We want to sell a rowing machine for the home that gets its resistance from a tank of water. The buyers live in flats, have no spare room and don't want the noise of a fan or a mains lead across the floor. Think of 3,000 a year. Users weigh up to 125 kg, and the tall ones need 650 mm of seat travel and 1,150 mm of handle travel. A strong rower pulls 500 N at the peak. The handle has to come back by itself, with no more than 40 N. A beginner and that strong rower should both get a decent workout from it, and both want to see strokes, time and distance.

Set up for rowing it can take 1,700 mm by 600 mm of floor, handle and user aside. Dry it should stay under 38 kg, and one person must be able to move it to the wall after use. It lives indoors at 10 to 35 °C, gets sweated on, and the water stays in for months. It ships in one carton that can't be as tall as the machine in use, and the buyer finishes it with hand tools.

I'd like it to cost us about €260 to make, carton included. We're a tube and sheet-metal shop with our own moulding room. Two things to watch: our lathe takes nothing longer than 300 mm, and changing over the tube bender is slow.

---

**1. What the brief asks of the structure**

- Seat: 125 kg is 1,230 N. I design for 1,400 N. A user who drops onto it loads it with at least twice his weight, 2,460 N.
- Pull: 500 N at the peak, so I design the drive for 600 N.
- Feet: a 600 N pull puts 300 N on each foot. With an uneven push I take 450 N per pedal. The force that speeds up the rower's own body comes on top, and must be measured before release.
- Strap pulley: its two runs lie 45° apart, so it carries 2 × 600 × cos 22.5° = 1,110 N.

**2. Where a half-metre tank goes**

The 600 mm width allows a tank 510 mm over its flange. Ahead of the feet it would start at the toes, about 1,240 mm from the rail's rear end. With the tank, and the seat's 40 mm overhang behind, that makes 1,790 mm, over the 1,700 allowed. Cutting the seat's travel to the 650 mm asked would still leave about 1,690, with no slack. So the tank goes under the rear of the rail. The rail's top is then 400 mm high, which leaves 116 mm between tank and rail for the drive.

**3. One rail, and a column from the same tube**

The rail is one 100 × 40 × 2 mm steel tube. Its supports are 898 mm apart, so 1,400 N in the middle gives 314 Nm. At the weakest section near there, with two 11.2 mm holes in the lower wall, that is about 50 MPa, against 235 MPa yield. The 2,460 N of a drop makes it about 88 MPa. Two rails would double the sawing, drilling and fitting for no need.

The upright uses the same tube and leans 45° away from the rower. The pulley load bends it with about 205 Nm at its foot bolts, or 40 MPa in the tube alone.

**4. Turning a pull into a spin without gears**

The handle's 25 × 1 mm strap runs over a pulley in the upright, down inside it, back under the rail and onto a spool on the vertical impeller shaft. The full coil has a radius of 38.2 mm, so 600 N gives 22.9 Nm. A 20 mm one-way roller clutch is rated at 28.5 Nm, and a 50 mm coil would ask 30. The strap makes 7.5 turns, and 1,300 mm of travel uses about six.

At 1.2 m/s of strap and a mean radius of 35 mm, the shaft turns at 34 rad/s and the blade tips, at 225 mm, move at 7.7 m/s. That needs no gearing, and the cost aim settles it: spool and shaft run 1:1.

The clutch's rollers run directly on the shaft, so it is bearing steel at 60 HRC, ground, with nickel on its wet half.

**5. Keeping the pull out of the plastic**

The strap pulls 70 mm above the lower shaft bush. If the tank's lid alone held the shaft, it would take 600 × 0.07 = 42 Nm in a 3.5 mm plastic wall. Instead a steel brace bolted under the rail holds a bush below the spool and another above it, 98 mm apart. They share the pull as about 170 N and 430 N. The tank carries its water and the reaction to the swirl, but not the strap's pull.

**6. Water that suits two kinds of rower**

Twelve polypropylene blades run in a clear polycarbonate tank, so the level can be read from outside. Six marks, from 6 to 10.5 litres, lie 8 to 33 mm above the blades' lower edge, so the fill sets how much blade works. Six ribs, 3 mm high, brake the swirl. With a full tank I estimate 300 N at 1.2 m/s and 470 N at 1.5 m/s, still to be tested.

Twelve M3 screws close the tank on a 3 mm silicone ring, squeezed by 0.69 mm, or 23%. The shaft enters from above, so its seal sits about 100 mm over the highest water mark.

**7. Bringing the handle back gently**

A 6 mm bungee winds onto a smaller drum of the spool as the strap pays out. For 1,300 mm of strap it takes up about 800 mm. To keep its force from climbing steeply it must be long, so it runs over four small sheaves, down behind the tank and along the frame: 1,650 mm free and 1,900 mm as fitted.

**8. Seat and feet**

Four flanged acetal rollers run on the rail's top edges, and two lower ones keep the seat from lifting. Rubber stops on the rail's sides leave 754 mm of travel.

The pedals are fixed in angle, which saves a mechanism. Each sits on a 12.7 mm cross shaft and leans on a bent bar. With 450 N at 60 mm from its support the shaft sees 134 MPa.

**9. Carton, and moving it to the wall**

The upright swings back over the rail, and the front support folds on a cross bolt. Console, handle rest and seat come off for the carton. The buyer unfolds both and fits bolts. Two small wheels behind the rear foot tube hang clear of the floor until the front is lifted.

**10. Counting without a mains lead**

A magnet in the strap pulley passes two reed switches once a turn, every 91 mm of strap. Their order tells pull from return. Two AAA cells feed the console at 3 V.

**Making it at 3,000 a year**

- Legs and goosenecks: one 60 × 30 × 2 mm flat-oval tube and one 110 mm bend radius, to limit changeovers to two sets of dies, for bends on edge and on the flat.
- Straight tubes: sawn, drilled in jigs, welded and powder coated. Rivet-nut holes are 0.2 mm over size, because the coat closes them by 0.16 mm.
- Brackets: mostly laser-cut and bent from 3 mm sheet, which needs no press tools. Small repeated lugs are stamped.
- Impeller shaft: 221 mm long, so it fits the lathe. The 443 mm pedal shaft doesn't: its 12.7 mm ends must be cut down to 10 mm off the lathe, for instance with a hollow mill, and are then threaded in a die head.
- Tank shells, impeller, spool, rollers, pedals and console case: injection moulded, with draft and even walls. Impeller and spool are moulded onto knurled steel.
- Seat: foam moulded on a plywood board.

**Bought:** clutch, needle and ball bearings, bronze bushes, seals, bungee, webbing, feet, display, reed sensor, cells and all fasteners.

**Order of assembly**

1. Weld and coat the frames. Pin the top bracket to the brace and ream both bush seats in line.
2. Set the rivet nuts; fit caps, feet, wheels, sheaves and idlers.
3. Close the tank round the impeller and leak test it.
4. Stack brace, collar, spool and top bracket on the shaft.
5. Screw the seat to the carriage, fit the rollers, slide it on the rail and fit the stops.
6. Set the tank on its foam pads; bolt the rail to frame and brace.
7. Bolt on the front support, then the upright with its pulley, sensor and handle rest.
8. Thread the strap and tension the bungee.
9. Fit pedals and console.

**Check against the brief**

| Target | Verdict |
|---|---|
| 125 kg user | rail about 50 MPa at 1,400 N and 88 MPa at 2,460 N; whole frame to be tested at both |
| Seat travel 650 mm | met, 754 mm |
| Handle travel 1,150 mm | met, 1,300 mm |
| Pull 500 N | clutch at 80% of its rating at 600 N; welded frame to be tested |
| Return up to 40 N | to be tested; estimate 11 to 35 N |
| Workout for both users | to be tested |
| Strokes, time, distance, no mains lead | no mains lead: met, by two AAA cells; pulley sensor and display are drawn, but the counting software and the distance per turn are still to be worked out |
| No fan noise | there is no fan; the sound of water, clutch and rollers is to be measured |
| 1,700 × 600 mm | met: 1,530 × 510, and about 1,650 long with the seat right back and the console tipped flat forward |
| Under 38 kg dry | met, 33 kg |
| Moved by one person | wheels fitted; lifting effort to be tested |
| One lower carton, hand tools | upright and front support fold and bolt; packing to be tested |
| 10 to 35 °C, sweat, standing water | frame coated, impeller shaft nickel-plated where it is wet but bare on its raceways; to be tested |
| €260 | not costed: parts, labour and carton must be priced at 3,000 a year before release; served by 1:1 drive, shared tube, fixed pedals and laser-cut brackets |

Trade-offs I accept: there is a single clutch, and the bungee is awkward to re-tension. Still open are the tapping screws that hold the brace in the tank's plastic bosses: polycarbonate can crack under lasting strain, so the bosses need a long-term test under load, or metal inserts.

What I don't accept is that the carriage's lower rollers pass only 6 mm above the brace, and 1 mm above its idler fork, where they can crush a finger. Here the design misses a need: before release, no finger may be able to get caught in that gap. A plate beside the brace won't do, because the rollers' lugs must run in and out past its ends and would trap a finger there instead. Still to be worked out is either a guard along the rollers' whole run, or a rail 24 mm higher. That would open the 1 mm to the 25 mm a finger needs, but it changes the legs, the brace, the saddle and the upright's hinge. Nor is it enough alone: the lower rollers' bolt heads would still pass 6 mm beside the steel strips that hang the brace from the rail, and could shear a finger there, so that gap needs a guard or more room too. The model has neither the guard nor the higher rail yet.

design.py (build123d, millimetres) builds the pieces and their assembly, and ends with product, the parts list, where each made piece names the folder of its shop programs. Its other words: bodies: what moves as one, the first standing still; joins: how the copies of a body hold; joints: a tree, each at 0 in the pose drawn; after: joints that move first; loose: taken away before the rest moves; stops: copies that meet at the end of a range; couples: gears, screws, belts and cables; cables: drawn only; order: each copy with the way it comes from, and how far; show: about six seconds of the product at work; comes_out: pulls right out; seat: steadied by a rider; in_place: wound, tied or threaded where it sits; carries: the load of its use; yearly: how many are made in a year; spec: the ratings, loads, sizes and flows of such a product. Part 1 of 3:

FILE: design.py
"""Water rowing machine. x runs from the rail's rear end to the front, y across, z up from the floor."""
from math import acos, atan2, cos, degrees, hypot, pi, radians, sin, sqrt, tan

from build123d import *


SIDES = (-1, 1)
SHEET, BEND_R, THIN, THIN_R = 3.04, 3.5, 1.9, 2  # 11 and 14 gauge, with their inside radii
PLATE, PLATE_R = 4.76, 5  # the cheeks, which carry the pull on the upright
KNEE = SHEET + BEND_R
TUBE_R = 3  # corners of the rectangular tubes
CLEAR = {3: 3.4, 5: 5.5, 6: 6.6, 8: 8.5, 10: 10.5}  # bolt holes
B608, B6000, SEAT_GRIP, SEAT_PLAY = (22, 7), (26, 8), 0.08, 0.2  # bearings, outside and width; their seats are bored tight and a little deep
SLEEVE_HOLE, WELD_NUT = {8: 14.5, 10: 18.5}, {8: 10.5, 10: 12.5}  # their holes; DIN 929 nuts centre by a collar
RIVET_NUT, RIVET_HOLE = {6: 9, 8: 11}, {6: 9.2, 8: 11.2}  # the nuts' bodies, and their holes, which the powder coat closes by 0.16
RIVET_HEAD = 1  # the flush heads are so much wider than their bodies, and lie in countersinks
PLAY, SNUG = 1, 0.6  # between a coated fork or tube and what goes into it, until its bolt draws it shut; less where its ears are short and stiff

# Floor tubes
BASE_Z, BASE_H, BASE_WALL = 32, 30, 1.5
BASE_LOW, BASE_TOP = BASE_Z - BASE_H / 2, BASE_Z + BASE_H / 2
REAR_X, FRONT_X, STABILISER_W, STABILISER_L, FOOT_Y = 50, 1322, 70, 460, 160
SPINE_W, SPINE_X, ARM_L, VENT_D = 60, REAR_X + STABILISER_W / 2, 107, 6
CAP_Y, CAP_L, CAP_SIDE, CAP_NOSE, CAP_WALL = 194, 57, 40, 14, 3.5
PLUG_FLANGE, PLUG_DEPTH, PLUG_GRIP, BARBS = 3, 12, 0.5, (-9, -4)
FOOT_PLATE, FOOT_H = (64, 40), 8  # the plate takes a foot's load to the side walls
FOOT_Z = BASE_LOW - SHEET
WHEEL_X, WHEEL_Y, WHEEL_Z, WHEEL_D, WHEEL_W, WHEEL_FORK_TILT = -3, 168, 21, 24, 30, 35

# Legs and goosenecks: flat-oval tube, one bend radius
OVAL_W, OVAL_T, OVAL_WALL, OVAL_R, LEG_Y = 60, 30, 2, 110, 32
LEG_OUT = LEG_Y + OVAL_T / 2
SPLAY, SLOPE, REAR_KNEE, FRONT_SPLAY = 25, 55, 146, 44
NECK_Z, NECK_CORNER_X, NECK_END_X, FRONT_LEG_X = 289, 785, 1032, 1042
NECK_FOOT_X = NECK_CORNER_X - (NECK_Z - BASE_LOW) / tan(radians(SLOPE))
NECK_BACK_X = NECK_FOOT_X + BASE_H / 2 / tan(radians(SLOPE)) - OVAL_W / 2 / sin(radians(SLOPE))
SPINE_L = NECK_BACK_X - SHEET / sin(radians(SLOPE)) - SPINE_X
LOCK, PIVOT, PIVOT_D = (1010, NECK_Z), (1022, NECK_Z - OVAL_W / 2 - 10), 20  # cross bolts of the front support

# Rail, saddle and upright
RAIL_W, RAIL_H, RAIL_WALL, RAIL_Z = 100, 40, 2, 380
RAIL_LOW, RAIL_TOP = RAIL_Z - RAIL_H / 2, RAIL_Z + RAIL_H / 2
HINGE_X, HINGE_D, HINGE_PIN, HINGE_L, HINGE_THREAD = 1010, 28, 16, 105, 16
HINGE_INNER = HINGE_L + PLAY
STOP_XS, STOP_Z, STOP_D, STOP_H = (REAR_X, 890), 377, 32, 13  # the seat rollers' flanges pass over them
LUG_Y, LUG_ZS, LUG_SLOT = LEG_OUT + SNUG / 2, (345, 320), (15, 9)  # the slots take up 3 mm either way in the welded frame's length
RAIL_BOLTS = [(x, s * 33) for x in (948, 988) for s in SIDES]
SADDLE_X, SADDLE_INNER, FRONT_IDLER = 931, 88, (1017, 334)
UPRIGHT_X, UPRIGHT_Z, UPRIGHT_TILT, UPRIGHT_L = 1045, 338, 45, 637
UPRIGHT = Pos(UPRIGHT_X, 0, UPRIGHT_Z) * Rot(0, -UPRIGHT_TILT, 0)  # x up the tube, z toward the rower
FACE, FOOTPLATE_L, CHEEK_INNER = RAIL_H / 2, 70, 2 * LEG_OUT + 1.2
CHEEK_WEB = 10  # the web begins clear of the upright's heel, which swings past it
CHEEK_Y, FRONT_LEG_Y = CHEEK_INNER / 2, (CHEEK_INNER - OVAL_T) / 2
UPRIGHT_BOLTS = [(50, s * LEG_Y) for s in SIDES]
PULLEY_S, KEEPER_S, PULLEY_N, WINDOW_L, WINDOW_W, WINDOW_R = 513, 543, 11, 55, 46, 5.5
PULLEY_D, PULLEY_W, PULLEY_FLANGE, MAGNET_R = 28, 36, 50, 18.5
GROMMET, GROMMET_D, LEAD_D = (583, -25), 10, 2.5
SENSOR_Y, SENSOR_SCREWS = 29, (PULLEY_S - 10, PULLEY_S + 10)

# Tank and impeller
TANK_X, TANK_LOW, TANK_SEAM, TANK_TOP, TANK_DECK = 363, 54, 150, 244, 237
TANK_R, FLANGE_R, FLANGE_T, GROOVE_FLANGE_T, TANK_WALL, SCREW_R, TANK_SCREWS = 244, 255, 4, 5.5, 3.5, 249, 12
RING_R, RING_CORD = TANK_R - 0.5, 3
FILL_Y, FILL_D, BOSS_R, SEAL_Z = 115, 32, 42, 224
GATE, GATE_HOLE = (27, 27), 12  # the scar of the upper shell's sprue stands free in a hole of the brace
WEIR_R, WEIR_H, WEIR_GAP, BAFFLES, BAFFLE_H = 155, 70, 160, 6, 3
LEVELS, TICK = range(100, 126, 5), 0.25  # heights of the six water levels, 6 to 10.5 litres, and the depth of their marks
PAD, PAD_T = 50, 10  # squeezed to 7
PADS = [(-130, 0), (130, 0), (0, -105), (0, 105)]
SHAFT_D, SHAFT_LOW, SHAFT_TOP, KNURL_L, HUB_TOP = 20, 128, 349, 47, SEAL_Z - 7  # the hub sheathes the shaft in the tank
BLADES, BLADE_IN, BLADE_OUT, BLADE_DOWN, BLADE_UP = 12, 180, 225, 58, 35

# Brace and spool
BRACE_INNER, BRACE_FLOOR, BRACE_HALF, BRACE_SLANT, BRACE_SIDE_TOP = 98, 72, 100, 60, 333
BRACE_KNEE = (BRACE_HALF - BRACE_FLOOR) * tan(radians(BRACE_SLANT))
HANGER_W, HANGER_HALF, BRIDGE_DROP = 60, 135, 20
BRACE_BOLTS = [(a * 122, s * 16) for a in SIDES for s in SIDES]
DOWELS, DOWEL_D = [(x, 0) for x, _ in BRACE_BOLTS[::2]], 4  # they keep the bridge where the two bush seats were reamed in line
HOUSING_D, HOUSING_L, BUSH_D, BUSH_FLANGE, BUSH_PLAY = 34, 10, 24, 2, 0.1  # short bushes, which bear half a degree of tilt
FLOOR_Z, BRIDGE_Z = TANK_TOP + SHEET, RAIL_LOW - SHEET - BRIDGE_DROP
THRUST_T, COLLAR_D, COLLAR_BORE, COLLAR_H, PIN_D = 1.5, 30, 20.05, 13, 6
COLLAR_Z = FLOOR_Z + BUSH_FLANGE + THRUST_T
SLEEVE_Z, SLEEVE_D, SLEEVE_L, CLUTCH_D = COLLAR_Z + COLLAR_H + THRUST_T, 32, 67, 25.98  # 26 N6 seats of the HF2016 and HK2010
SPOOL_Z, SPOOL_R, CORD_DRUM_R, CORD_DRUM_L, STRAP_DRUM_R, HOOK_T = 300, 48, 18.5, 49, 29, 1
STRAP_W, STRAP_T, STRAP_TURNS, STROKE = 25, 1, 7.5, 1300  # a turn and a half stay on the spool at full stroke
STRAP_Z, COIL_START, COIL_PITCH = SPOOL_Z + 0.5 + STRAP_W / 2, STRAP_DRUM_R + HOOK_T + STRAP_T / 2, STRAP_T + 0.1
COIL_R = COIL_START + (STRAP_TURNS - 0.5) * COIL_PITCH  # a pull of 600 N is 23 Nm here, of the clutch's 28.5
IDLER_D, IDLER_W, IDLER_FLANGE, FORK_INNER, FORK_REACH, FORK_L, GUIDE_ANGLE = 32, 34, 40, 44, 30, 33, 132
BRACE_IDLER = Vector(74, BRACE_INNER / 2 - FORK_REACH)
COIL_EXIT = degrees(atan2(BRACE_IDLER.Y, BRACE_IDLER.X) + acos((COIL_R + (IDLER_D + STRAP_T) / 2) / BRACE_IDLER.length))
CORD_D, CORD_Z, SHEAVE_R, SHEAVE_W, SHEAVE_LUG, AXLE_L = 6, 34, 22, 15, 33, 16  # bungee
CORD_Y = SPINE_W / 2 + SHEET + AXLE_L / 2
CORD_END_Y, CORD_BUSH_D, CORD_HOLE, CORD_STOP_L = 63, 14, 6.5, 10
CORD_BUSHES = [(-1, CORD_Y), (1, CORD_Y), (-1, 95), (1, 92), (-1, CORD_END_Y)]  # wall of the tank arm and y
CORD_HOLES = [(wall, y, CORD_BUSH_D) for wall, y in CORD_BUSHES] + [(1, CORD_END_Y, CORD_HOLE)]
CORD_START_R, RAMP_Y, RAMP_L, RAMP_TILT = CORD_DRUM_R + CORD_HOLE / 2 + 0.1, 1.5, 9, 30  # the bungee's stop sits on a ramp in the spool
CORD_SEAT = Pos(-CORD_START_R, RAMP_Y, 0) * Rot(-RAMP_TILT, 0, 0) * Pos(0, -RAMP_L / 2, 0)

# Seat
SEAT_X, SEAT_Z, SEAT_L, SEAT_W = 215, 444, 266, 334
BOARD_L, BOARD_W, BOARD_T, TEE_D, TEE_FLANGE, TEE_T = 210, 280, 12, 7.5, 19, 1.3  # M6 tee nuts
CARRIAGE_L, CARRIAGE_INNER, CARRIAGE_LUG, AXLE_X = 190, 113 + SNUG, 54, 72
SEAT_BOLTS = [(a * 45, s * 38) for a in SIDES for s in SIDES]
ROLLER_D, ROLLER_Y, KEEPER_D, SHORT_SPACER = 28, RAIL_W / 2 + 0.5, 20, 6
ROLLER_L = 2 * 7 + SHORT_SPACER
AXLE_Z, KEEPER_Z = RAIL_TOP + ROLLER_D / 2, RAIL_LOW - 1 - KEEPER_D / 2

# Handle
HANDLE_S, HANDLE_N, HANDLE_D, HANDLE_L, GRIP_D, GRIP_GAP = 447, 54, 28.6, 430, 33, 28
HOLDER_L, HOLDER_W, HOLDER_H, HOLDER_BOLT_Y, HOLDER_FLOOR = 45, 90, 32, 20, 3
TAIL_L, TAIL_TILT = 62, degrees(atan2(HANDLE_N - PULLEY_N, PULLEY_S - HANDLE_S))

# Pedals: x toward the toe, z up from the shaft
PEDAL_X, PEDAL_Z, PEDAL_TILT, PEDAL_Y, PEDAL_W = 1168, 315, 50, 146, 120
PEDALS = Pos(PEDAL_X, 0, PEDAL_Z) * Rot(0, -PEDAL_TILT, 0)
HEEL, TOE, DECK, DECK_T, CUP_TOP = -130, 126, 16, 3, 58
PEDAL_SHAFT_D, PEDAL_TUBE_D, PEDAL_BORE, PEDAL_THREAD = 12.7, 20, 13, 15
PEDAL_END = PEDAL_Y + PEDAL_W / 2 + 0.5  # the nuts tighten on the shaft's shoulders
RACK_BAR, RACK_X, RACK_Y, RACK_END, RACK_R, GUSSET_L, GUSSET_T = 14, 76, 68, 131, 21, 100, 7.94
BAND_X, BAND_W, BAND_T, BAND_LOW, BAND_TOP, BAND_R = 37, 50, 1.5, 2, 86, 26
RING_Y, RING_WIRE, RING_HALF, RING_SIDE, RING_CORNER, RING_GAP = 25, 4, 29.5, 10, 5, 0.5
BUCKLE_Y, BUCKLE_Z, BUCKLE_H, EYE = -50.5, 56, 14, (RING_WIRE + BAND_T) / 2 + 0.1

# Console: x up its face, z out of it
TILT_S, TILT_N, TILT_D, TILT_INNER, TILT_FLANGE, CONSOLE_TILT = 612, 36, 19, 60, 3, 81
CASE_LOW, CASE_TOP, CASE_W, CASE_WALL, CASE_SEAM, CASE_BACK, HUMP = -41, 116, 120, 2, -13, -18, -42
CROWN_X, CROWN_R, TILT_X = 91, 40, -38
DISPLAY_X, DISPLAY_L, DISPLAY_W, DISPLAY_T, KEY_X, KEY_PITCH, KEY_D = 66, 42, 80, 2.8, 28, 25, 13
KEYS = [(KEY_X, k * KEY_PITCH) for k in (-1, 0, 1)]
CASE_SCREWS = [(x, s * 48) for x in (-30, 98) for s in SIDES]
LEDGE_SCREWS, PLATE_SCREWS = [(-21, s * 30) for s in SIDES], [(-8, s * 17) for s in SIDES]
PCB_X, PCB_L, PCB_W, PCB_T, PCB_Z, SWITCH_H = 21, 39, 102, 1.6, -12.6, 5.1
PCB_SCREWS = [(x, s * y) for x, y in ((10, 13), (KEY_X, 45)) for s in SIDES]
PORT_X, PORT_PITCH, CELL_PORT, SENSOR_PORT, DISPLAY_PORT = 6, 3.6, 32, -32, 43  # solder pads of the leads
BAY_X, BAY_L, BAY_W, BAY_DEPTH = 58, 29, 57, 15
LID_SCREWS = [(BAY_X + a * 22, 0) for a in SIDES]
LEAD_HOLE, CELL_HOLE = (-12, -30), (BAY_X, 26)
POST_D, POST_Y = 3, 3.2  # the sensor's lead is tied to a post beside its hole
PILOT = 2.3  # for 2.9 tapping screws


def side_view(length, angle):
    return Vector(length * cos(radians(angle)), 0, length * sin(radians(angle)))


def local(frame, x, z):
    """A point of the side view, as (x, z) of a tilted frame."""
    p = (frame.inverse() * Pos(x, 0, z)).position
    return p.X, p.Z


UP = (Align.CENTER, Align.CENTER, Align.MIN)
DOWN = (Align.CENTER, Align.CENTER, Align.MAX)


# ---------- Stock forms ----------
def turned(*outline):
    with BuildPart() as p:
        with BuildSketch(Plane.XZ):
            Polygon(*outline, align=None)
        revolve(axis=Axis.Z)
    return p.part


def tube(outer, bore, length):
    with BuildPart() as p:
        with BuildSketch():
            Circle(outer / 2)
            Circle(bore / 2, mode=Mode.SUBTRACT)
        extrude(amount=length)
    return p.part


def box_section(w, h, wall, r=TUBE_R):
    with BuildSketch() as s:
        RectangleRounded(w, h, r)
        RectangleRounded(w - 2 * wall, h - 2 * wall, r - wall, mode=Mode.SUBTRACT)
    return s.sketch


def oval_section():
    with BuildSketch() as s:
        SlotOverall(OVAL_W, OVAL_T)
        SlotOverall(OVAL_W - 2 * OVAL_WALL, OVAL_T - 2 * OVAL_WALL, mode=Mode.SUBTRACT)
    return s.sketch


def flat_section(w, h):
    with BuildSketch() as s:
        Rectangle(w, h)
    return s.sketch


def swept(section, path, x_dir):
    with BuildPart() as p:
        with BuildSketch(Plane(path @ 0, x_dir, path % 0)):
            add(section)
        sweep(path=path)
    return p.part


def bent(section, points, radius, x_dir):
    with BuildLine() as path:
        FilletPolyline(*points, radius=radius)
    return swept(section, path.wire(), x_dir)


def channel(inner, x0, x1, ear, up=1, t=SHEET, r=BEND_R):
    """A U bracket: the back of its web on z = 0 from x0 to x1, and two ears of that side view."""
    with BuildPart() as p:
        with BuildSketch(Plane.YZ.offset(x0)):
            with Locations((0, up * inner / 2)):
                add(box_section(inner + 2 * t, inner, t, r + t))
            Rectangle(2 * inner, 2 * (r + t), mode=Mode.INTERSECT)
        extrude(amount=x1 - x0)
        with BuildSketch(Plane.XZ.offset(inner / 2), Plane.XZ.offset(-inner / 2 - t)):
            add(ear)
        extrude(amount=t)
    return p.part


def drafted(sketch, z0, z1, taper=0.6):
    """A flat sketch drawn from z0 to z1, narrowing as it goes."""
    with BuildPart() as p:
        extrude(sketch.faces(), amount=abs(z1 - z0), taper=taper)
        if z1 < z0:
            mirror(about=Plane.XY, mode=Mode.REPLACE)
    return Pos(0, 0, z0) * p.part


def drill(d, depth, *places):
    """Holes in the part being built; each goes down the z axis of its place."""
    with Locations(*places):
        Cylinder(d / 2, depth, align=DOWN, mode=Mode.SUBTRACT)


def rivet_holes(size, *places):
    with Locations(*places):
        CounterSinkHole(RIVET_HOLE[size] / 2, (RIVET_NUT[size] + RIVET_HEAD) / 2, 5, 90)


def posts(places, d, z0, z1, taper=0.6, mode=Mode.ADD):
    """Drafted bosses, or cored holes, from z0 to z1 in the part being built."""
    end = d / 2 - abs(z1 - z0) * tan(radians(taper))
    with Locations(*[Pos(x, y, z0) * Rot(0 if z1 > z0 else 180, 0, 0) for x, y in places]):
        Cone(d / 2, end, abs(z1 - z0), align=UP, mode=mode)


def across(x, y, z):
    """A place whose z axis points away from the centre plane."""
    return Pos(x, y, z) * Rot(-90 if y > 0 else 90, 0, 0)


def under(x, y, z):
    return Pos(x, y, z) * Rot(180, 0, 0)


def flip(side):
    return Rot(0, 0, 90 - 90 * side)


# ---------- Main frame ----------
# Centre lines of the bent tubes; they run on past the foot, which is trimmed level.
REAR_LEG = [Vector(0, 0, RAIL_LOW - BASE_TOP), Vector(0, 0, REAR_KNEE), Vector(0, (REAR_KNEE + 9) * tan(radians(SPLAY)), -9)]
GOOSENECK = [Vector(NECK_END_X - NECK_FOOT_X, 0, NECK_Z - BASE_LOW), Vector(NECK_CORNER_X - NECK_FOOT_X, 0, NECK_Z - BASE_LOW), side_view(-24, SLOPE)]


def front_leg_line(side):
    high, knee = NECK_Z - BASE_TOP, FRONT_SPLAY / tan(radians(SPLAY))
    foot = side_view(-28, 180 - SLOPE) + (0, side * (knee + 28) * tan(radians(SPLAY)), 0)
    return [Vector(FRONT_LEG_X - FRONT_X, 0, high), Vector(-high / tan(radians(SLOPE)), 0, high), side_view(knee, 180 - SLOPE), foot]


def make_stabiliser():
    with BuildPart() as p:
        with BuildSketch(Plane.XZ):
            add(box_section(STABILISER_W, BASE_H, BASE_WALL))
        extrude(amount=STABILISER_L / 2, both=True)
        drill(RIVET_HOLE[8], 5, *[under(0, s * FOOT_Y, -BASE_H / 2) for s in SIDES])
    return p.part


def make_rear_leg():
    with BuildPart() as p:
        add(bent(oval_section(), REAR_LEG, OVAL_R, (1, 0, 0)))
        split(bisect_by=Plane.XY)
        rivet_holes(8, *[across(0, OVAL_T / 2, z - BASE_TOP) for z in LUG_ZS])
    return p.part


def make_gooseneck():
    with BuildPart() as p:
        add(bent(oval_section(), GOOSENECK, OVAL_R, (0, 0, 1)))
        split(bisect_by=Plane.XY)
        drill(PIVOT_D, OVAL_T, across(LOCK[0] - NECK_FOOT_X, OVAL_T / 2, LOCK[1] - BASE_LOW))
    return p.part


def make_front_leg(side):
    with BuildPart() as p:
        add(bent(oval_section(), front_leg_line(side), OVAL_R, (0, 0, 1)))
        split(bisect_by=Plane.XY)
    return p.part


def make_spine():
    with BuildPart() as p:
        with BuildSketch(Plane.YZ):
            add(box_section(SPINE_W, BASE_H, BASE_WALL))
        extrude(amount=SPINE_L + BASE_H)
        split(bisect_by=Plane((SPINE_L, 0, 0), z_dir=side_view(1, SLOPE + 90)))
        drill(VENT_D, 5, under(SPINE_L / 2, 0, -BASE_H / 2))
    return p.part


def make_tank_arm():
    with BuildPart() as p:
        with BuildSketch(Plane.XZ):
            add(box_section(SPINE_W, BASE_H, BASE_WALL))
        extrude(amount=-ARM_L)
        for wall, y, d in CORD_HOLES:
            drill(d, 5, Pos(wall * SPINE_W / 2, y - SPINE_W / 2, CORD_Z - BASE_Z) * Rot(0, wall * 90, 0))
    return p.part


def plate(length, width):
    with BuildPart() as p:
        with BuildSketch():
            RectangleRounded(length, width, 2)
        extrude(amount=SHEET)
    return p.part


def make_neck_plate():
    return plate(44, 2 * LEG_OUT)


def make_foot_plate():
    with BuildPart() as p:
        add(plate(*FOOT_PLATE))
        drill(RIVET_HOLE[8], SHEET, (0, 0, SHEET))
    return p.part


def make_pivot_plate():  # ties the pivot tube to the gooseneck and the lock tube
    lock = (LOCK[0] - PIVOT[0], LOCK[1] - PIVOT[1])
    with BuildPart() as p:
        with BuildSketch():
            SlotArc(Edge.make_line((0, 0), lock), 34)
            with Locations((0, 0), lock):
                Circle(PIVOT_D / 2 + 0.1, mode=Mode.SUBTRACT)
        extrude(amount=SHEET)
    return p.part


def make_leg_web():
    return plate(70, 2 * LEG_Y - OVAL_T)


def lug(reach, width, hole):
    with BuildPart() as p:
        with BuildSketch():
            Circle(width / 2)
            Rectangle(reach, width, align=(Align.MAX, Align.CENTER))
            Circle(hole / 2, mode=Mode.SUBTRACT)
        extrude(amount=-SHEET)
    return p.part


def make_sheave_lug():
    return lug(SHEAVE_LUG, 30, CLEAR[8])


def make_pedal_lug():
    return lug(54, 36, PEDAL_TUBE_D + 0.2)


def make_saddle():
    idler = (FRONT_IDLER[0] - SADDLE_X, FRONT_IDLER[1] - RAIL_LOW)
    low = NECK_Z + (OVAL_W - OVAL_T) / 2 + sqrt((OVAL_T / 2) ** 2 - (SADDLE_INNER / 2 - LEG_Y) ** 2) - RAIL_LOW
    with BuildSketch() as ear:
        Polygon((0, -KNEE), (0, low), (108, low), (125, -37), (95, -KNEE), align=None)
        with Locations(idler):
            Circle(CLEAR[10] / 2, mode=Mode.SUBTRACT)
    with BuildPart() as p:
        add(channel(SADDLE_INNER, 0, 88, ear.sketch, -1))
        drill(WELD_NUT[8], SHEET, *[(x - SADDLE_X, y) for x, y in RAIL_BOLTS])
    return p.part


def fork(inner, length, reach, hole, t=SHEET, r=BEND_R):
    with BuildSketch() as ear:
        with Locations((0, r + t)):
            Rectangle(length, reach + length / 2 - r - t, align=(Align.CENTER, Align.MIN))
        fillet(ear.vertices().group_by(Axis.Y)[-1], 5)
        with Locations((0, reach)):
            Circle(hole / 2, mode=Mode.SUBTRACT)
    return channel(inner, -length / 2, length / 2, ear.sketch, 1, t, r)


def make_idler_fork():
    return fork(FORK_INNER, FORK_L, FORK_REACH, CLEAR[10])


def make_console_fork():
    return fork(TILT_INNER, 25, TILT_N - FACE, CLEAR[8], THIN, THIN_R)

WHEEL_FORK = Pos(REAR_X - STABILISER_W / 2 - (THIN + THIN_R) * sin(radians(WHEEL_FORK_TILT)), 0, BASE_TOP - 1) * Rot(0, -WHEEL_FORK_TILT, 0)

def make_wheel_fork():
    (x, z), knee, eye, web = local(WHEEL_FORK, WHEEL_X, WHEEL_Z), THIN + THIN_R, 7, 19
    heel = local(WHEEL_FORK, REAR_X - STABILISER_W / 2, BASE_LOW + TUBE_R)
    with BuildSketch() as ear:
        Polygon((0, -knee), (-web, -knee), (x, z + eye), (x, z - eye), heel, align=None)
        with Locations((x, z)):
            Circle(eye)
            Circle(CLEAR[6] / 2, mode=Mode.SUBTRACT)
    return channel(WHEEL_W + 2, -web, 0, ear.sketch, -1, THIN, THIN_R)


def make_cheek_bracket():
    frame, knee = UPRIGHT * Pos(0, 0, -FACE), PLATE + PLATE_R
    with BuildSketch() as ear:
        Polygon((FOOTPLATE_L, -knee), (-6, -knee), (-40, 24), (-91, 18), (-91, -47), (28, -47), align=None)
        fillet(ear.vertices().filter_by(lambda v: abs(v.Y + knee) > 1), 6)
        with Locations(local(frame, *LOCK), local(frame, *PIVOT)):
            Circle(CLEAR[10] / 2, mode=Mode.SUBTRACT)
    with BuildPart() as p:
        add(channel(CHEEK_INNER, CHEEK_WEB, FOOTPLATE_L, ear.sketch, -1, PLATE, PLATE_R))
        drill(WELD_NUT[10], PLATE, *UPRIGHT_BOLTS)
    return p.part


RACK = [Vector(-RACK_X, RACK_END, 0), Vector(-RACK_X, RACK_Y, 0), Vector(RACK_X, RACK_Y, 0), Vector(RACK_X, RACK_END, 0)]


def make_rack():
    return bent(flat_section(RACK_BAR, RACK_BAR), RACK, RACK_R, (1, 0, 0))


def make_rack_gusset():  # welded round the pedal tube and along the rack
    r = PEDAL_TUBE_D / 2
    with BuildPart() as p:
        with BuildSketch():
            with Locations((0, -r)):
                Rectangle(GUSSET_L, 6, align=(Align.CENTER, Align.MIN))
            Circle(r + GUSSET_T, 180, align=(Align.CENTER, Align.MIN))
            make_hull()
            Circle(r + 0.1, mode=Mode.SUBTRACT)
            with Locations((0, -r)):
                Rectangle(14, r, mode=Mode.SUBTRACT)
        extrude(amount=GUSSET_T)
    return p.part


# Lengths of round stock: outside, bore, length
TUBES = {
    "pivot_tube": (PIVOT_D, 11, CHEEK_INNER - 0.6),
    "pedal_tube": (PEDAL_TUBE_D, PEDAL_BORE, 2 * PEDAL_Y - PEDAL_W),
    "hinge_tube": (HINGE_D, HINGE_D - 4, RAIL_W),
    "rail_sleeve": (14, 10.4, RAIL_H - RAIL_WALL),  # these keep the bolts from crushing the tube
    "upright_sleeve": (18, 11, RAIL_H - RAIL_WALL),
    "tilt_tube": (TILT_D, TILT_D - 3, TILT_INNER - 2 * TILT_FLANGE),
    "handle_tube": (HANDLE_D, HANDLE_D - 3, HANDLE_L),
    "grip": (GRIP_D, HANDLE_D - 0.6, (HANDLE_L - GRIP_GAP) / 2),
    "wheel_sleeve": (8.5, 6.5, WHEEL_W + 2 - PLAY),
    "axle_sleeve": (12, 8.4, AXLE_L),
    "short_spacer": (12, 8.4, SHORT_SPACER),
    "long_spacer": (12, 8.4, 2 * (ROLLER_Y - ROLLER_L)),
    "pulley_spacer": (12, 8.4, (RAIL_W - 2 * RAIL_WALL - PULLEY_W - PLAY) / 2),
    "pulley_core": (12, 8.4, PULLEY_W - 2 * 7),
    "idler_core": (14, 10.4, IDLER_W - 2 * 8),
    "fork_spacer": (14, 10.4, (FORK_INNER - IDLER_W - PLAY) / 2),
    "saddle_spacer": (14, 10.4, (SADDLE_INNER - IDLER_W - PLAY) / 2),
}


def make_tube(name):
    return tube(*TUBES[name])


# ---------- Rail and upright ----------
def make_rail():
    with BuildPart() as p:
        with BuildSketch(Plane.YZ.offset(PLUG_FLANGE)):
            add(box_section(RAIL_W, RAIL_H, RAIL_WALL))
        extrude(amount=HINGE_X - PLUG_FLANGE)
        drill(HINGE_D, RAIL_W, across(HINGE_X, RAIL_W / 2, 0))
        rivet_holes(8, *[across(x, s * RAIL_W / 2, STOP_Z - RAIL_Z) for x in STOP_XS for s in SIDES])
        drill(CLEAR[8], 5, *[(x, y, FACE) for x, y in RAIL_BOLTS])
        drill(SLEEVE_HOLE[8], 5, *[under(x, y, -FACE) for x, y in RAIL_BOLTS])
        rivet_holes(8, *[under(TANK_X + x, y, -FACE) for x, y in BRACE_BOLTS])
    return p.part


def make_rail_lug():
    with BuildPart() as p:
        with BuildSketch() as s:
            Polygon((-28, 0), (-28, -4), (-16, -16), (-16, -55), (16, -55), (16, -16), (28, -4), (28, 0), align=None)
            fillet(s.vertices().group_by(Axis.Y)[0], 8)
            fillet(s.vertices().filter_by_position(Axis.Y, -17, -15), 20)
            with Locations(*[(0, z - RAIL_LOW) for z in LUG_ZS]):
                SlotOverall(*LUG_SLOT, mode=Mode.SUBTRACT)
        extrude(amount=SHEET)
    return p.part


def make_upright():
    with BuildPart() as p:
        with BuildSketch(Plane.YZ):
            add(box_section(RAIL_W, RAIL_H, RAIL_WALL))
        extrude(amount=UPRIGHT_L)
        with BuildSketch(Plane.XY.offset(FACE)), Locations((PULLEY_S, 0)):
            RectangleRounded(WINDOW_L, WINDOW_W, WINDOW_R)
        extrude(amount=-5, mode=Mode.SUBTRACT)
        drill(CLEAR[8], RAIL_W, *[across(x, RAIL_W / 2, PULLEY_N) for x in (PULLEY_S, KEEPER_S)])
        drill(CLEAR[10], 5, *[(x, y, FACE) for x, y in UPRIGHT_BOLTS])
        drill(SLEEVE_HOLE[10], 5, *[under(x, y, -FACE) for x, y in UPRIGHT_BOLTS])
        rivet_holes(6, *[(HANDLE_S, s * HOLDER_BOLT_Y, FACE) for s in SIDES])
        drill(GROMMET_D, 5, (*GROMMET, FACE))
        drill(CLEAR[3], 5, *[under(x, SENSOR_Y, -FACE) for x in SENSOR_SCREWS])
    return p.part


def make_heel_plate():  # welded into the upright's foot, it takes the heel's and the sleeves' load to the side walls
    with BuildPart() as p:
        with BuildSketch():
            with Locations((FOOTPLATE_L / 2 + 3, 0)):
                RectangleRounded(FOOTPLATE_L, RAIL_W - 2 * TUBE_R, 2)
            with Locations(*UPRIGHT_BOLTS):
                Circle(SLEEVE_HOLE[10] / 2, mode=Mode.SUBTRACT)
        extrude(amount=PLATE)
    return p.part


def make_hinge_fork():
    with BuildSketch() as ear:
        with Locations(local(UPRIGHT * Pos(0, 0, FACE), HINGE_X, RAIL_Z)) as eye:
            Circle(18)
        Polygon((0, KNEE), (FOOTPLATE_L, KNEE), (FOOTPLATE_L / 2, 2 * KNEE), align=None)
        make_hull()
        with Locations(*eye.locations):
            Circle(CLEAR[8] / 2, mode=Mode.SUBTRACT)
    with BuildPart() as p:
        add(channel(HINGE_INNER, 0, FOOTPLATE_L, ear.sketch))
        drill(CLEAR[10], SHEET, *[(x, y, SHEET) for x, y in UPRIGHT_BOLTS])
    return p.part


def make_rail_shaft():
    with BuildPart() as p:
        Cylinder(HINGE_PIN / 2, HINGE_L, align=UP)
        chamfer(p.edges().filter_by(GeomType.CIRCLE), 0.5)
        for d, depth in ((8, HINGE_THREAD), (6.8, HINGE_THREAD + 3)):
            drill(d, depth, (0, 0, HINGE_L), under(0, 0, 0))
    return p.part


def bush(outer, bore, length, flange_d, flange):
    """The flange stands on z = 0, the body below."""
    return turned((bore / 2, -length), (outer / 2, -length), (outer / 2, 0), (flange_d / 2, 0), (flange_d / 2, flange), (bore / 2, flange))


def make_hinge_bush():
    return bush(HINGE_D - 4.3, HINGE_PIN + 0.2, 7, HINGE_D, (HINGE_L - RAIL_W) / 2 - 0.25)


def make_tilt_bush():
    return bush(TILT_D - 3.3, 8.2, 7, 22, TILT_FLANGE)


# ---------- Caps, plugs, stops and wheels ----------
def cap_body(inset):
    half, nose, high = STABILISER_W / 2 + CAP_WALL - inset, CAP_L - inset, BASE_H / 2 + CAP_WALL - inset
    with BuildPart() as p:
        with BuildSketch():
            Polygon((half, 0), (half, CAP_SIDE - inset / 3), (half - CAP_NOSE + inset / 2, nose), (CAP_NOSE - half - inset / 2, nose), (-half, CAP_SIDE - inset / 3), (-half, 0), align=None)
        extrude(amount=high, both=True)
        fillet(p.edges().filter_by(Axis.Y), TUBE_R)
        split(bisect_by=Plane((0, nose, -3 - inset / 3), z_dir=(0, -cos(radians(35)), -sin(radians(35)))))
    return p.part


def make_end_cap():
    top = BASE_H / 2 + CAP_WALL
    with BuildPart() as p:
        add(cap_body(0))
        add(cap_body(CAP_WALL + PLUG_GRIP), mode=Mode.SUBTRACT)
        with Locations((0, 23, top)), GridLocations(0, 5, 1, 8):
            Box(54, 2.5, 1.4, mode=Mode.SUBTRACT)
        with Locations(Pos(0, CAP_L, -3) * Rot(-55, 0, 0) * Pos(0, -13, 0)), GridLocations(0, 5, 1, 5):
            Box(46, 2.5, 1.4, mode=Mode.SUBTRACT)
    return p.part


def tube_plug(w, h, wall):
    with BuildPart() as p:
        with BuildSketch():
            RectangleRounded(w, h, TUBE_R)
        extrude(amount=PLUG_FLANGE)
        with BuildSketch():
            RectangleRounded(w - 2 * wall + 0.08, h - 2 * wall + 0.08, TUBE_R - wall + 0.04)
        extrude(amount=-PLUG_DEPTH)
        with BuildSketch(*[Plane.XY.offset(z) for z in BARBS]):
            RectangleRounded(w - 2 * (wall - PLUG_GRIP), h - 2 * (wall - PLUG_GRIP), TUBE_R - wall + PLUG_GRIP)
        extrude(amount=-1.5, taper=18)
        with BuildSketch(Plane.XY.offset(-PLUG_DEPTH)):
            RectangleRounded(w - 2 * wall - 4.5, h - 2 * wall - 4.5, 1)
        extrude(amount=PLUG_DEPTH, taper=1, mode=Mode.SUBTRACT)
    return p.part


def make_rail_plug():
    return tube_plug(RAIL_W, RAIL_H, RAIL_WALL)


def make_arm_plug():
    return tube_plug(SPINE_W, BASE_H, BASE_WALL)


def make_handle_plug():
    r, seat = HANDLE_D / 2, TUBES["handle_tube"][1] / 2 + 0.04
    barbs = [p for z in BARBS for p in ((seat, z - 1.5), (seat + PLUG_GRIP, z), (seat, z))]
    return turned((0, 0), (seat - 2.4, 0), (seat - 2.2, -PLUG_DEPTH), (seat, -PLUG_DEPTH), *barbs, (seat, 0), (r, 0), (r, 1.5), (r - 1, 2.5), (0, 2.5))


def make_seat_stop():  # stretched over a steel spacer, which its screw clamps
    r, web = STOP_D / 2, SHORT_SPACER + 0.5
    return turned((5.8, 0), (r, 0), (r - 0.2, STOP_H - 1), (r - 1.2, STOP_H), (8.5, STOP_H), (8.3, web), (5.8, web))


def make_wheel():
    r, h = WHEEL_D / 2, WHEEL_W / 2
    half = [(r - 0.3, h), (r - 2.4, h), (r - 2.7, 1.2), (6.8, 1.2), (6.5, h), (4.65, h)]
    return turned((r, 0), *half, (4.45, 0), *[(x, -z) for x, z in reversed(half)])


# ---------- Tank ----------
def upper_body(inset):
    """The outside of the upper shell, or with its wall as inset, the room under it."""
    top, deck, shoulder = TANK_TOP - TANK_SEAM - inset, TANK_DECK - TANK_SEAM - inset, 68 - inset
    with BuildPart() as p:
        with BuildSketch(Plane.XZ) as s:
            Polygon((0, 0), (TANK_R - inset, 0), (TANK_R - 1.5 - inset, shoulder), (179 - inset / 2, shoulder), (166 - inset / 2, deck),
                    (56 - inset / 2, deck), (51 - inset / 2, top), (0, top), align=None)
            corners = s.vertices().sort_by(Axis.X)
            fillet(corners[-4], 12 - inset)
            fillet(s.vertices().sort_by(Axis.X)[-2], 46 - inset)
        revolve(axis=Axis.Z)
    return p.part


def flange(t):
    with BuildPart() as p:
        add(tube(2 * FLANGE_R, 2 * TANK_R - 2, t))
        drill(CLEAR[3], t, *[Pos(0, 0, t) * place for place in PolarLocations(SCREW_R, TANK_SCREWS).locations])
    return p.part


BOSSES = [(BOSS_R, 0), (0, BOSS_R), (-BOSS_R, 0), (0, -BOSS_R)]


def make_upper_shell():
    top, deck, seat = TANK_TOP - TANK_SEAM, TANK_DECK - TANK_SEAM, SEAL_Z - TANK_SEAM
    with BuildPart() as p:
        add(upper_body(0))
        add(upper_body(TANK_WALL), mode=Mode.SUBTRACT)
        add(flange(FLANGE_T))
        # well for the lower bush, with the seat of a 20 x 35 x 7 shaft seal
        add(turned((0, top), (0, seat - 3), (20.4, seat - 3), (20.6, seat + 4), (26, seat + 4), (26.4, top)))
        add(turned((0, top), (0, seat - 3), (12, seat - 3), (12, seat), (17.5, seat), (17.5, seat + 7), (22.7, seat + 7), (23, top)), mode=Mode.SUBTRACT)
        posts(BOSSES, 11, top - 1, top - 19.5)
        posts(BOSSES, 4.8, top, top - 17, mode=Mode.SUBTRACT)
        posts([(0, FILL_Y)], FILL_D, deck + 1, deck - 5, mode=Mode.SUBTRACT)
    return p.part


def lower_body(inset):
    low, bilge = TANK_LOW - TANK_SEAM + inset, -87 + inset
    with BuildPart() as p:
        with BuildSketch(Plane.XZ) as s:
            Polygon((0, 0), (0, low), (170 - inset / 2, low), (179 - inset / 2, bilge), (TANK_R - 2.5 - inset, bilge), (TANK_R - 1.2 - inset, -21),
                    (TANK_R - 0.4 - inset, -20), (TANK_R - inset, 0), align=None)
            fillet(s.vertices().sort_by(Axis.X)[-4], 50 - inset)
        revolve(axis=Axis.Z)
    return p.part


def make_lower_shell():
    floor = TANK_LOW - TANK_SEAM + TANK_WALL
    with BuildPart() as baffles:  # low ribs under and outside the blades brake the ring of water
        with BuildSketch(Plane.XY.offset(floor)), PolarLocations(TANK_R - 35, BAFFLES):
            Rectangle(74, 3.2)
        extrude(amount=WEIR_H - 2, taper=0.6)
        add(lower_body(TANK_WALL + BAFFLE_H), mode=Mode.SUBTRACT)
    with BuildPart() as gauge:  # on the side of the fill hole; the long mark is the maximum
        for level in LEVELS:
            with Locations((0, TANK_R, level - TANK_SEAM)):
                Box(50 if level == LEVELS[-1] else 24, 20, 1.2)
        add(lower_body(TICK), mode=Mode.SUBTRACT)
    with BuildPart() as weir:  # open on one side down to the floor, so that all the water reaches the blades
        with BuildSketch(Plane.XZ), Locations((WEIR_R, floor)):
            Polygon((-1.9, 0), (1.9, 0), (0.65, WEIR_H), (-0.65, WEIR_H), align=None)
        revolve(axis=Axis.Z)
        with BuildSketch(Plane.XZ), Locations((0, floor - 1)):
            Trapezoid(WEIR_GAP, 2 * WEIR_H, 91.5, align=(Align.CENTER, Align.MIN))
        extrude(amount=-TANK_R, mode=Mode.SUBTRACT)
    with BuildPart() as p:
        add(lower_body(0))
        add([lower_body(TANK_WALL) - baffles.part, gauge.part], mode=Mode.SUBTRACT)
        add(weir.part)
        with Locations((0, 0, -GROOVE_FLANGE_T)):
            add(flange(GROOVE_FLANGE_T))
        with Locations((0, 0, -0.77 * RING_CORD)):
            add(tube(2 * RING_R + 3.8, 2 * RING_R - 3.8, RING_CORD), mode=Mode.SUBTRACT)
    return p.part


def make_fill_plug():  # a bead holds it under the deck, and a tab pulls it out
    r, squeeze, floor, tab, wide = FILL_D / 2, 0.3, -8, 20, 22
    with BuildPart() as p:
        add(turned((0, floor - 2), (r - 1.5, floor - 2), (r + 2 * squeeze, -5), (r + squeeze, -TANK_WALL - 0.3), (r + squeeze, 0), (r + 5, 0), (r + 5, 2.5),
                   (r - 1.8, 2.5), (r - 2, floor + 2), (r - 3, floor), (0, floor)))
        with BuildSketch(Plane.YZ):
            with Locations((0, floor)):
                Rectangle(3.5, tab - floor, align=(Align.CENTER, Align.MIN))
            with Locations((0, tab)):
                Circle(2.5)
        extrude(amount=wide / 2, both=True)
    return p.part


def make_pad():
    with BuildPart() as p:
        with BuildSketch():
            RectangleRounded(PAD, PAD, 3)
        extrude(amount=PAD_T)
    return p.part


def make_impeller():
    low, top, web, rim = SHAFT_LOW - TANK_SEAM, HUB_TOP - TANK_SEAM, 1.5, (BLADE_IN + BLADE_OUT) / 2
    with BuildPart() as p:
        with BuildSketch():
            Circle(rim + 14)
            Circle(rim - 14, mode=Mode.SUBTRACT)
            Circle(50)
            with PolarLocations(rim / 2, BLADES // 2):
                Rectangle(rim, 36)
        extrude(amount=web, both=True)
        for end in (low - 3, top):
            posts([(0, 0)], SHAFT_D + 8, 0, end)
        for rib, blade in ((14, BLADE_UP), (-14, -BLADE_DOWN)):
            with PolarLocations(rim / 2, BLADES // 2):
                add(drafted(flat_section(rim - 20, 2.8), 0, rib))
            with PolarLocations(rim, BLADES):
                add(drafted(flat_section(BLADE_OUT - BLADE_IN, 4), 0, blade))
        drill(SHAFT_D, top - low, (0, 0, top))
    return p.part


PIN_Z = COLLAR_Z + COLLAR_H / 2


def make_impeller_shaft():  # knurled where the impeller is moulded on
    with BuildPart() as p:
        Cylinder(SHAFT_D / 2, SHAFT_TOP - SHAFT_LOW, align=UP)
        chamfer(p.edges().sort_by(Axis.Z)[-1], 1)
        with Locations(*[across(0, s * SHAFT_D / 2, PIN_Z - SHAFT_LOW) for s in SIDES]):  # countersunk, to spare the seal's lip
            CounterSinkHole(PIN_D / 2, PIN_D / 2 + 1, SHAFT_D / 2, 90)
    return p.part


def make_collar():
    with BuildPart() as p:
        add(tube(COLLAR_D, COLLAR_BORE, COLLAR_H))
        drill(PIN_D, COLLAR_D, Pos(COLLAR_D / 2, 0, COLLAR_H / 2) * Rot(0, 90, 0))
    return p.part


# ---------- Brace and spool ----------
def make_brace_band():
    t, top = SHEET / 2, RAIL_LOW - SHEET - TANK_TOP - SHEET / 2
    floor = BRACE_FLOOR - t * tan(radians(BRACE_SLANT / 2))
    knee = t + (BRACE_HALF - t - floor) * tan(radians(BRACE_SLANT))
    half = [(floor, t), (BRACE_HALF - t, knee), (BRACE_HALF - t, top), (HANGER_HALF, top)]
    line = [(-x, 0, z) for x, z in reversed(half)] + [(x, 0, z) for x, z in half]
    with BuildPart() as p:
        add(bent(flat_section(BRACE_INNER, SHEET), line, BEND_R + t, (0, 1, 0)))
        with Locations(*[(0, s * (HANGER_W / 2 + 15), BRACE_SIDE_TOP - TANK_TOP) for s in SIDES]):
            Box(3 * HANGER_HALF, 30, 40, align=UP, mode=Mode.SUBTRACT)
        # slots for the strap in front and the bungee behind
        for side, y, start, end in ((1, 2, 36, 84), (-1, 29, 16, 66)):
            foot = Vector(BRACE_FLOOR, 0, 0) + side_view(start, BRACE_SLANT)
            a, b = foot + side_view(9, BRACE_SLANT + 90), foot + side_view(9, BRACE_SLANT - 90)
            with BuildSketch(Plane((0, y, 0), (side, 0, 0), (0, -side, 0))):
                Polygon((a.X, a.Z), (b.X, b.Z), (BRACE_HALF + 20, b.Z), (BRACE_HALF + 20, end), (a.X, end), align=None)
            extrude(amount=9, both=True, mode=Mode.SUBTRACT)
        drill(HOUSING_D + 0.2, SHEET, (0, 0, SHEET))
        drill(6, SHEET, *[(x, y, SHEET) for x, y in BOSSES])
        drill(GATE_HOLE, SHEET, (*GATE, SHEET))
        drill(CLEAR[8], SHEET, *[(x, y, top + t) for x, y in BRACE_BOLTS])
        drill(DOWEL_D, SHEET, *[(x, y, top + t) for x, y in DOWELS])
    return p.part


def make_brace_side():
    top = BRACE_SIDE_TOP - TANK_TOP
    half = [(BRACE_FLOOR, 0), (BRACE_HALF, BRACE_KNEE), (BRACE_HALF, top), (58, top), (58, BRACE_KNEE), (42, 23)]
    with BuildPart() as p:
        with BuildSketch() as s:
            Polygon(*half, *[(-x, z) for x, z in reversed(half)], align=None)
            fillet(s.vertices(), 3)
        extrude(amount=SHEET)
    return p.part

def make_bridge():  # the top bracket
    half = [(30, SHEET / 2), (30 + BRIDGE_DROP, BRIDGE_DROP + SHEET / 2), (HANGER_HALF, BRIDGE_DROP + SHEET / 2)]
    line = [(-x, 0, z) for x, z in reversed(half)] + [(x, 0, z) for x, z in half]
    with BuildPart() as p:
        add(bent(flat_section(HANGER_W, SHEET), line, BEND_R + SHEET / 2, (0, 1, 0)))
        drill(HOUSING_D + 0.2, SHEET, (0, 0, SHEET))
        drill(CLEAR[8], SHEET, *[(x, y, BRIDGE_DROP + SHEET) for x, y in BRACE_BOLTS])
        drill(DOWEL_D, SHEET, *[(x, y, BRIDGE_DROP + SHEET) for x, y in DOWELS])
    return p.part


def make_bush_housing():
    return tube(HOUSING_D, BUSH_D, HOUSING_L)


def make_spool_sleeve():  # knurled where the spool is moulded on
    return tube(SLEEVE_D, CLUTCH_D, SLEEVE_L)


def cord_slot():
    """The bungee runs aslant through the flange onto its drum."""
    with BuildPart() as p:
        with BuildSketch(Plane.XY.offset(-3)):
            SlotArc(CenterArc((0, 0), CORD_START_R, 187, 15, mode=Mode.PRIVATE), CORD_HOLE)
        extrude(amount=RAMP_L)
    return p.part


def make_spool():
    top, hub, drum, cord, low, rim = STRAP_W + 5, SLEEVE_D / 2, STRAP_DRUM_R, CORD_DRUM_R, -CORD_DRUM_L, STRAP_W + 2
    with BuildPart() as p:
        add(turned((hub, SLEEVE_Z - SPOOL_Z), (hub + 0.2, low), (cord + 8, low), (cord + 8, low + 2.5), (cord, low + 3), (cord, -3), (SPOOL_R, -2.6), (SPOOL_R, -0.4),
                   (drum, 0), (drum, rim), (SPOOL_R, rim + 0.4), (SPOOL_R, top), (drum - 2.3, top), (drum - 2.7, 0), (hub, 0)))
        with BuildSketch(), PolarLocations((hub + drum) / 2 - 1.5, 6, 36):
            Rectangle(drum - hub - 1, 2.4)
        extrude(amount=rim, taper=0.6)
        crest = side_view(RAMP_L, 180 - RAMP_TILT)
        with BuildSketch(Plane.YZ.offset(2 - drum)), Locations((RAMP_Y, 0)):
            Polygon((0, 0), (crest.X, crest.Z), (crest.X - 0.5, 0), align=None)
        extrude(amount=drum - hub)
        drill(SLEEVE_D, rim, (0, 0, rim))
        add(cord_slot(), mode=Mode.SUBTRACT)
    return p.part


def make_strap_coil():
    """The turns of the pull strap on the spool. Its plain tail is threaded in from the handle's end, and its pile is pressed onto the hook pad."""
    halves = int(2 * STRAP_TURNS)
    with BuildLine() as path:
        for k in range(halves):
            CenterArc((-COIL_PITCH / 2 * (k % 2), 0), COIL_START + COIL_PITCH / 2 * k, 180 * (1 - k % 2), COIL_EXIT * (k == halves - 1) - 180)
    return swept(flat_section(STRAP_W, STRAP_T), path.wire(), (0, 0, 1))


def mirrored(*half):
    """A turned piece that is alike at both ends; its outline runs from the outside to the bore."""
    return turned(*half, *[(r, -z) for r, z in reversed(half) if z])


def flanged(d, width, flange_d, ball_bearing):
    """A pulley for the strap, on two bearings."""
    r, h, rim, seat, depth = d / 2, width / 2, flange_d / 2, (ball_bearing[0] - SEAT_GRIP) / 2, ball_bearing[1] + SEAT_PLAY
    return mirrored((r, 0), (r, h - 3.2), (rim, h - 2.4), (rim, h), (seat, h), (seat, h - depth), (seat - 0.8, h - depth), (seat - 1, 0))


def make_idler():
    return flanged(IDLER_D, IDLER_W, IDLER_FLANGE, B6000)


def make_strap_pulley():
    h = PULLEY_W / 2
    with BuildPart() as p:
        add(flanged(PULLEY_D, PULLEY_W, PULLEY_FLANGE, B608))
        posts([(MAGNET_R, 0)], 9.5, h, h + 3)
        drill(5.8, 3, (MAGNET_R, 0, h + 3))  # grips the 6 x 3 magnet
    return p.part


def make_sheave():
    root, h = SHEAVE_R - CORD_D / 2, SHEAVE_W / 2
    return mirrored((root, 0), (root + 0.6, 2.2), (root + 2.5, 3.8), (root + 6.5, 4.8), (root + 6.5, 7), (root + 1, 6), (root - 2.5, 3.5), (root - 3.5, 1.4),
                    (9, 1.4), (8.8, h), (6.3, h), (6.2, 0))


# ---------- Seat ----------
def make_carriage():
    half, lug, skirt, axle, keeper = CARRIAGE_L / 2, CARRIAGE_LUG / 2, RAIL_TOP - 2 - SEAT_Z, AXLE_Z - SEAT_Z, KEEPER_Z - SEAT_Z
    with BuildSketch() as ear:
        side = [(half, -KNEE), (half, skirt), (lug, skirt), (lug, keeper - KEEPER_D / 2)]
        Polygon(*[(-x, z) for x, z in side], *reversed(side), align=None)
        fillet(ear.vertices().filter_by(lambda v: v.Y < -2 * KNEE), 8)
        with Locations((-AXLE_X, axle), (AXLE_X, axle), (0, keeper)):
            Circle(CLEAR[8] / 2, mode=Mode.SUBTRACT)
    with BuildPart() as p:
        add(channel(CARRIAGE_INNER, -half, half, ear.sketch, -1))
        drill(CLEAR[6], SHEET, *SEAT_BOLTS)
    return p.part


def make_seat_roller():  # on two 608 bearings; z = 0 is the flange's inner face
    r, seat, depth, end = ROLLER_D / 2, (B608[0] - SEAT_GRIP) / 2, B608[1] + SEAT_PLAY, -ROLLER_L
    return turned((seat, -depth), (10.2, -depth), (10.1, end + depth), (seat, end + depth), (seat, end), (r - 0.15, end), (r + 0.07, 0), (r + 5, 0.8), (r + 5, 3), (11.5, 3), (seat, 0))


def make_keeper_roller():
    return mirrored((KEEPER_D / 2, 0), (KEEPER_D / 2 - 0.1, SHEAVE_W / 2), (6.3, SHEAVE_W / 2), (6.2, 0))


def board_blank():
    with BuildPart() as p:
        with BuildSketch():
            RectangleRounded(BOARD_L, BOARD_W, 25)
        extrude(amount=BOARD_T)
    return p.part


def make_seat_board():
    with BuildPart() as p:
        add(board_blank())
        for d, depth in ((TEE_D, BOARD_T), (TEE_FLANGE, TEE_T)):
            drill(d, depth, *[(x, y, BOARD_T) for x, y in SEAT_BOLTS])
    return p.part


def make_seat():
    a, b = SEAT_L / 2, SEAT_W / 2
    corner, back = (a - 12, b - 9), (12 - a, b - 9)
    with BuildPart() as top:  # dished in the middle, with a pommel in front
        for y, heights in ((-1, (41, 36, 55)), (b + 1, (44, 41, 41.5))):
            with BuildSketch(Plane.XZ.offset(-y)):
                with BuildLine():
                    crest = ThreePointArc(*zip((-a - 5, -20, a + 5), heights))
                    Polyline(crest @ 1, (a + 5, 70), (-a - 5, 70), crest @ 0)
                make_face()
        loft()
    with BuildPart() as p:
        with BuildSketch() as plan:
            with BuildLine():
                ThreePointArc(corner, (0, b), back)
                ThreePointArc(back, (-a, 0), (back[0], -back[1]))
                ThreePointArc(corner, (a, 0), (corner[0], -corner[1]))
                Line((back[0], -back[1]), (corner[0], -corner[1]))
            make_face()
            fillet(plan.vertices(), 28)
        extrude(amount=60, taper=1.5)
        split(bisect_by=Plane.ZX)
        add(top.part, mode=Mode.SUBTRACT)
        fillet([e for e in p.faces().sort_by(Axis.Z)[-1].edges() if e.center().Y > 1], 9)
        # hollows for the tailbone and the thigh
        for x, y, z, r, tilt in ((-a, 0, 30, 190, -5), (a - 5, 96, 30, 115, 24)):
            with Locations(Pos(x, y, z) * Rot(0, tilt, 0) * Pos(0, 0, r) * Rot(0, 90, 0) * Rot(0, 0, 180)):
                Cylinder(r, 200, mode=Mode.SUBTRACT)
        mirror(about=Plane.XZ)
        add(board_blank(), mode=Mode.SUBTRACT)
    return p.part


# ---------- Handle ----------
def holder_body(inset):
    with BuildPart() as p:
        with BuildSketch():
            RectangleRounded(HOLDER_L - 2 * inset, HOLDER_W - 2 * inset, 4 - inset)
        extrude(amount=HOLDER_H - inset, taper=1)
        with BuildSketch(Plane.XZ), Locations(Pos(0, HANDLE_N - FACE) * Rot(0, 0, 180 - UPRIGHT_TILT)):
            SlotCenterPoint((20, 0), (0, 0), GRIP_D + 2 * inset)  # open toward the rower
        extrude(amount=HOLDER_W, both=True, mode=Mode.SUBTRACT)
        with BuildSketch(Plane.YZ), Locations((0, 20 - inset)):  # notch for the strap
            Trapezoid(STRAP_W + 3 + 2 * inset, 20, 100, align=(Align.CENTER, Align.MIN))
        extrude(amount=HOLDER_L, mode=Mode.SUBTRACT)
    return p.part


def make_holder():
    bolts = [(0, s * HOLDER_BOLT_Y) for s in SIDES]
    with BuildPart() as p:
        add(holder_body(0))
        add(holder_body(2.5), mode=Mode.SUBTRACT)
        posts(bolts, 17.5, 17, 0)
        posts(bolts, 13, 22, HOLDER_FLOOR, mode=Mode.SUBTRACT)
        drill(CLEAR[6], HOLDER_FLOOR, *[(x, y, HOLDER_FLOOR) for x, y in bolts])
    return p.part


def make_strap_loop():
    """The end of the pull strap, sewn round the handle."""
    r, neck, land = (HANDLE_D + STRAP_T) / 2, 4, 2
    turn = degrees(acos((STRAP_T + 0.1 + neck - r) / hypot(r + neck, land)) - atan2(land, r + neck))
    with BuildLine() as path:
        Line((TAIL_L, r), (0, r))
        loop = JernArc((0, r), (-1, 0), r, 180 + turn)
        rise = PolarLine(loop @ 1, land, direction=loop % 1)
        back = JernArc(rise @ 1, rise % 1, neck, -turn)
        PolarLine(back @ 1, 38, 0)
    return swept(flat_section(STRAP_W, STRAP_T), path.wire(), (0, 0, 1))


# ---------- Pedals ----------
def sole(inset):
    r = PEDAL_W / 2 - inset
    with BuildSketch() as s:
        with Locations((HEEL + PEDAL_W / 2, 0)):
            Circle(r)
            Rectangle(TOE - HEEL - PEDAL_W / 2 - inset, 2 * r, align=(Align.MIN, Align.CENTER))
        fillet(s.vertices().group_by(Axis.X)[-1], max(14 - inset, 3))
    return s.sketch
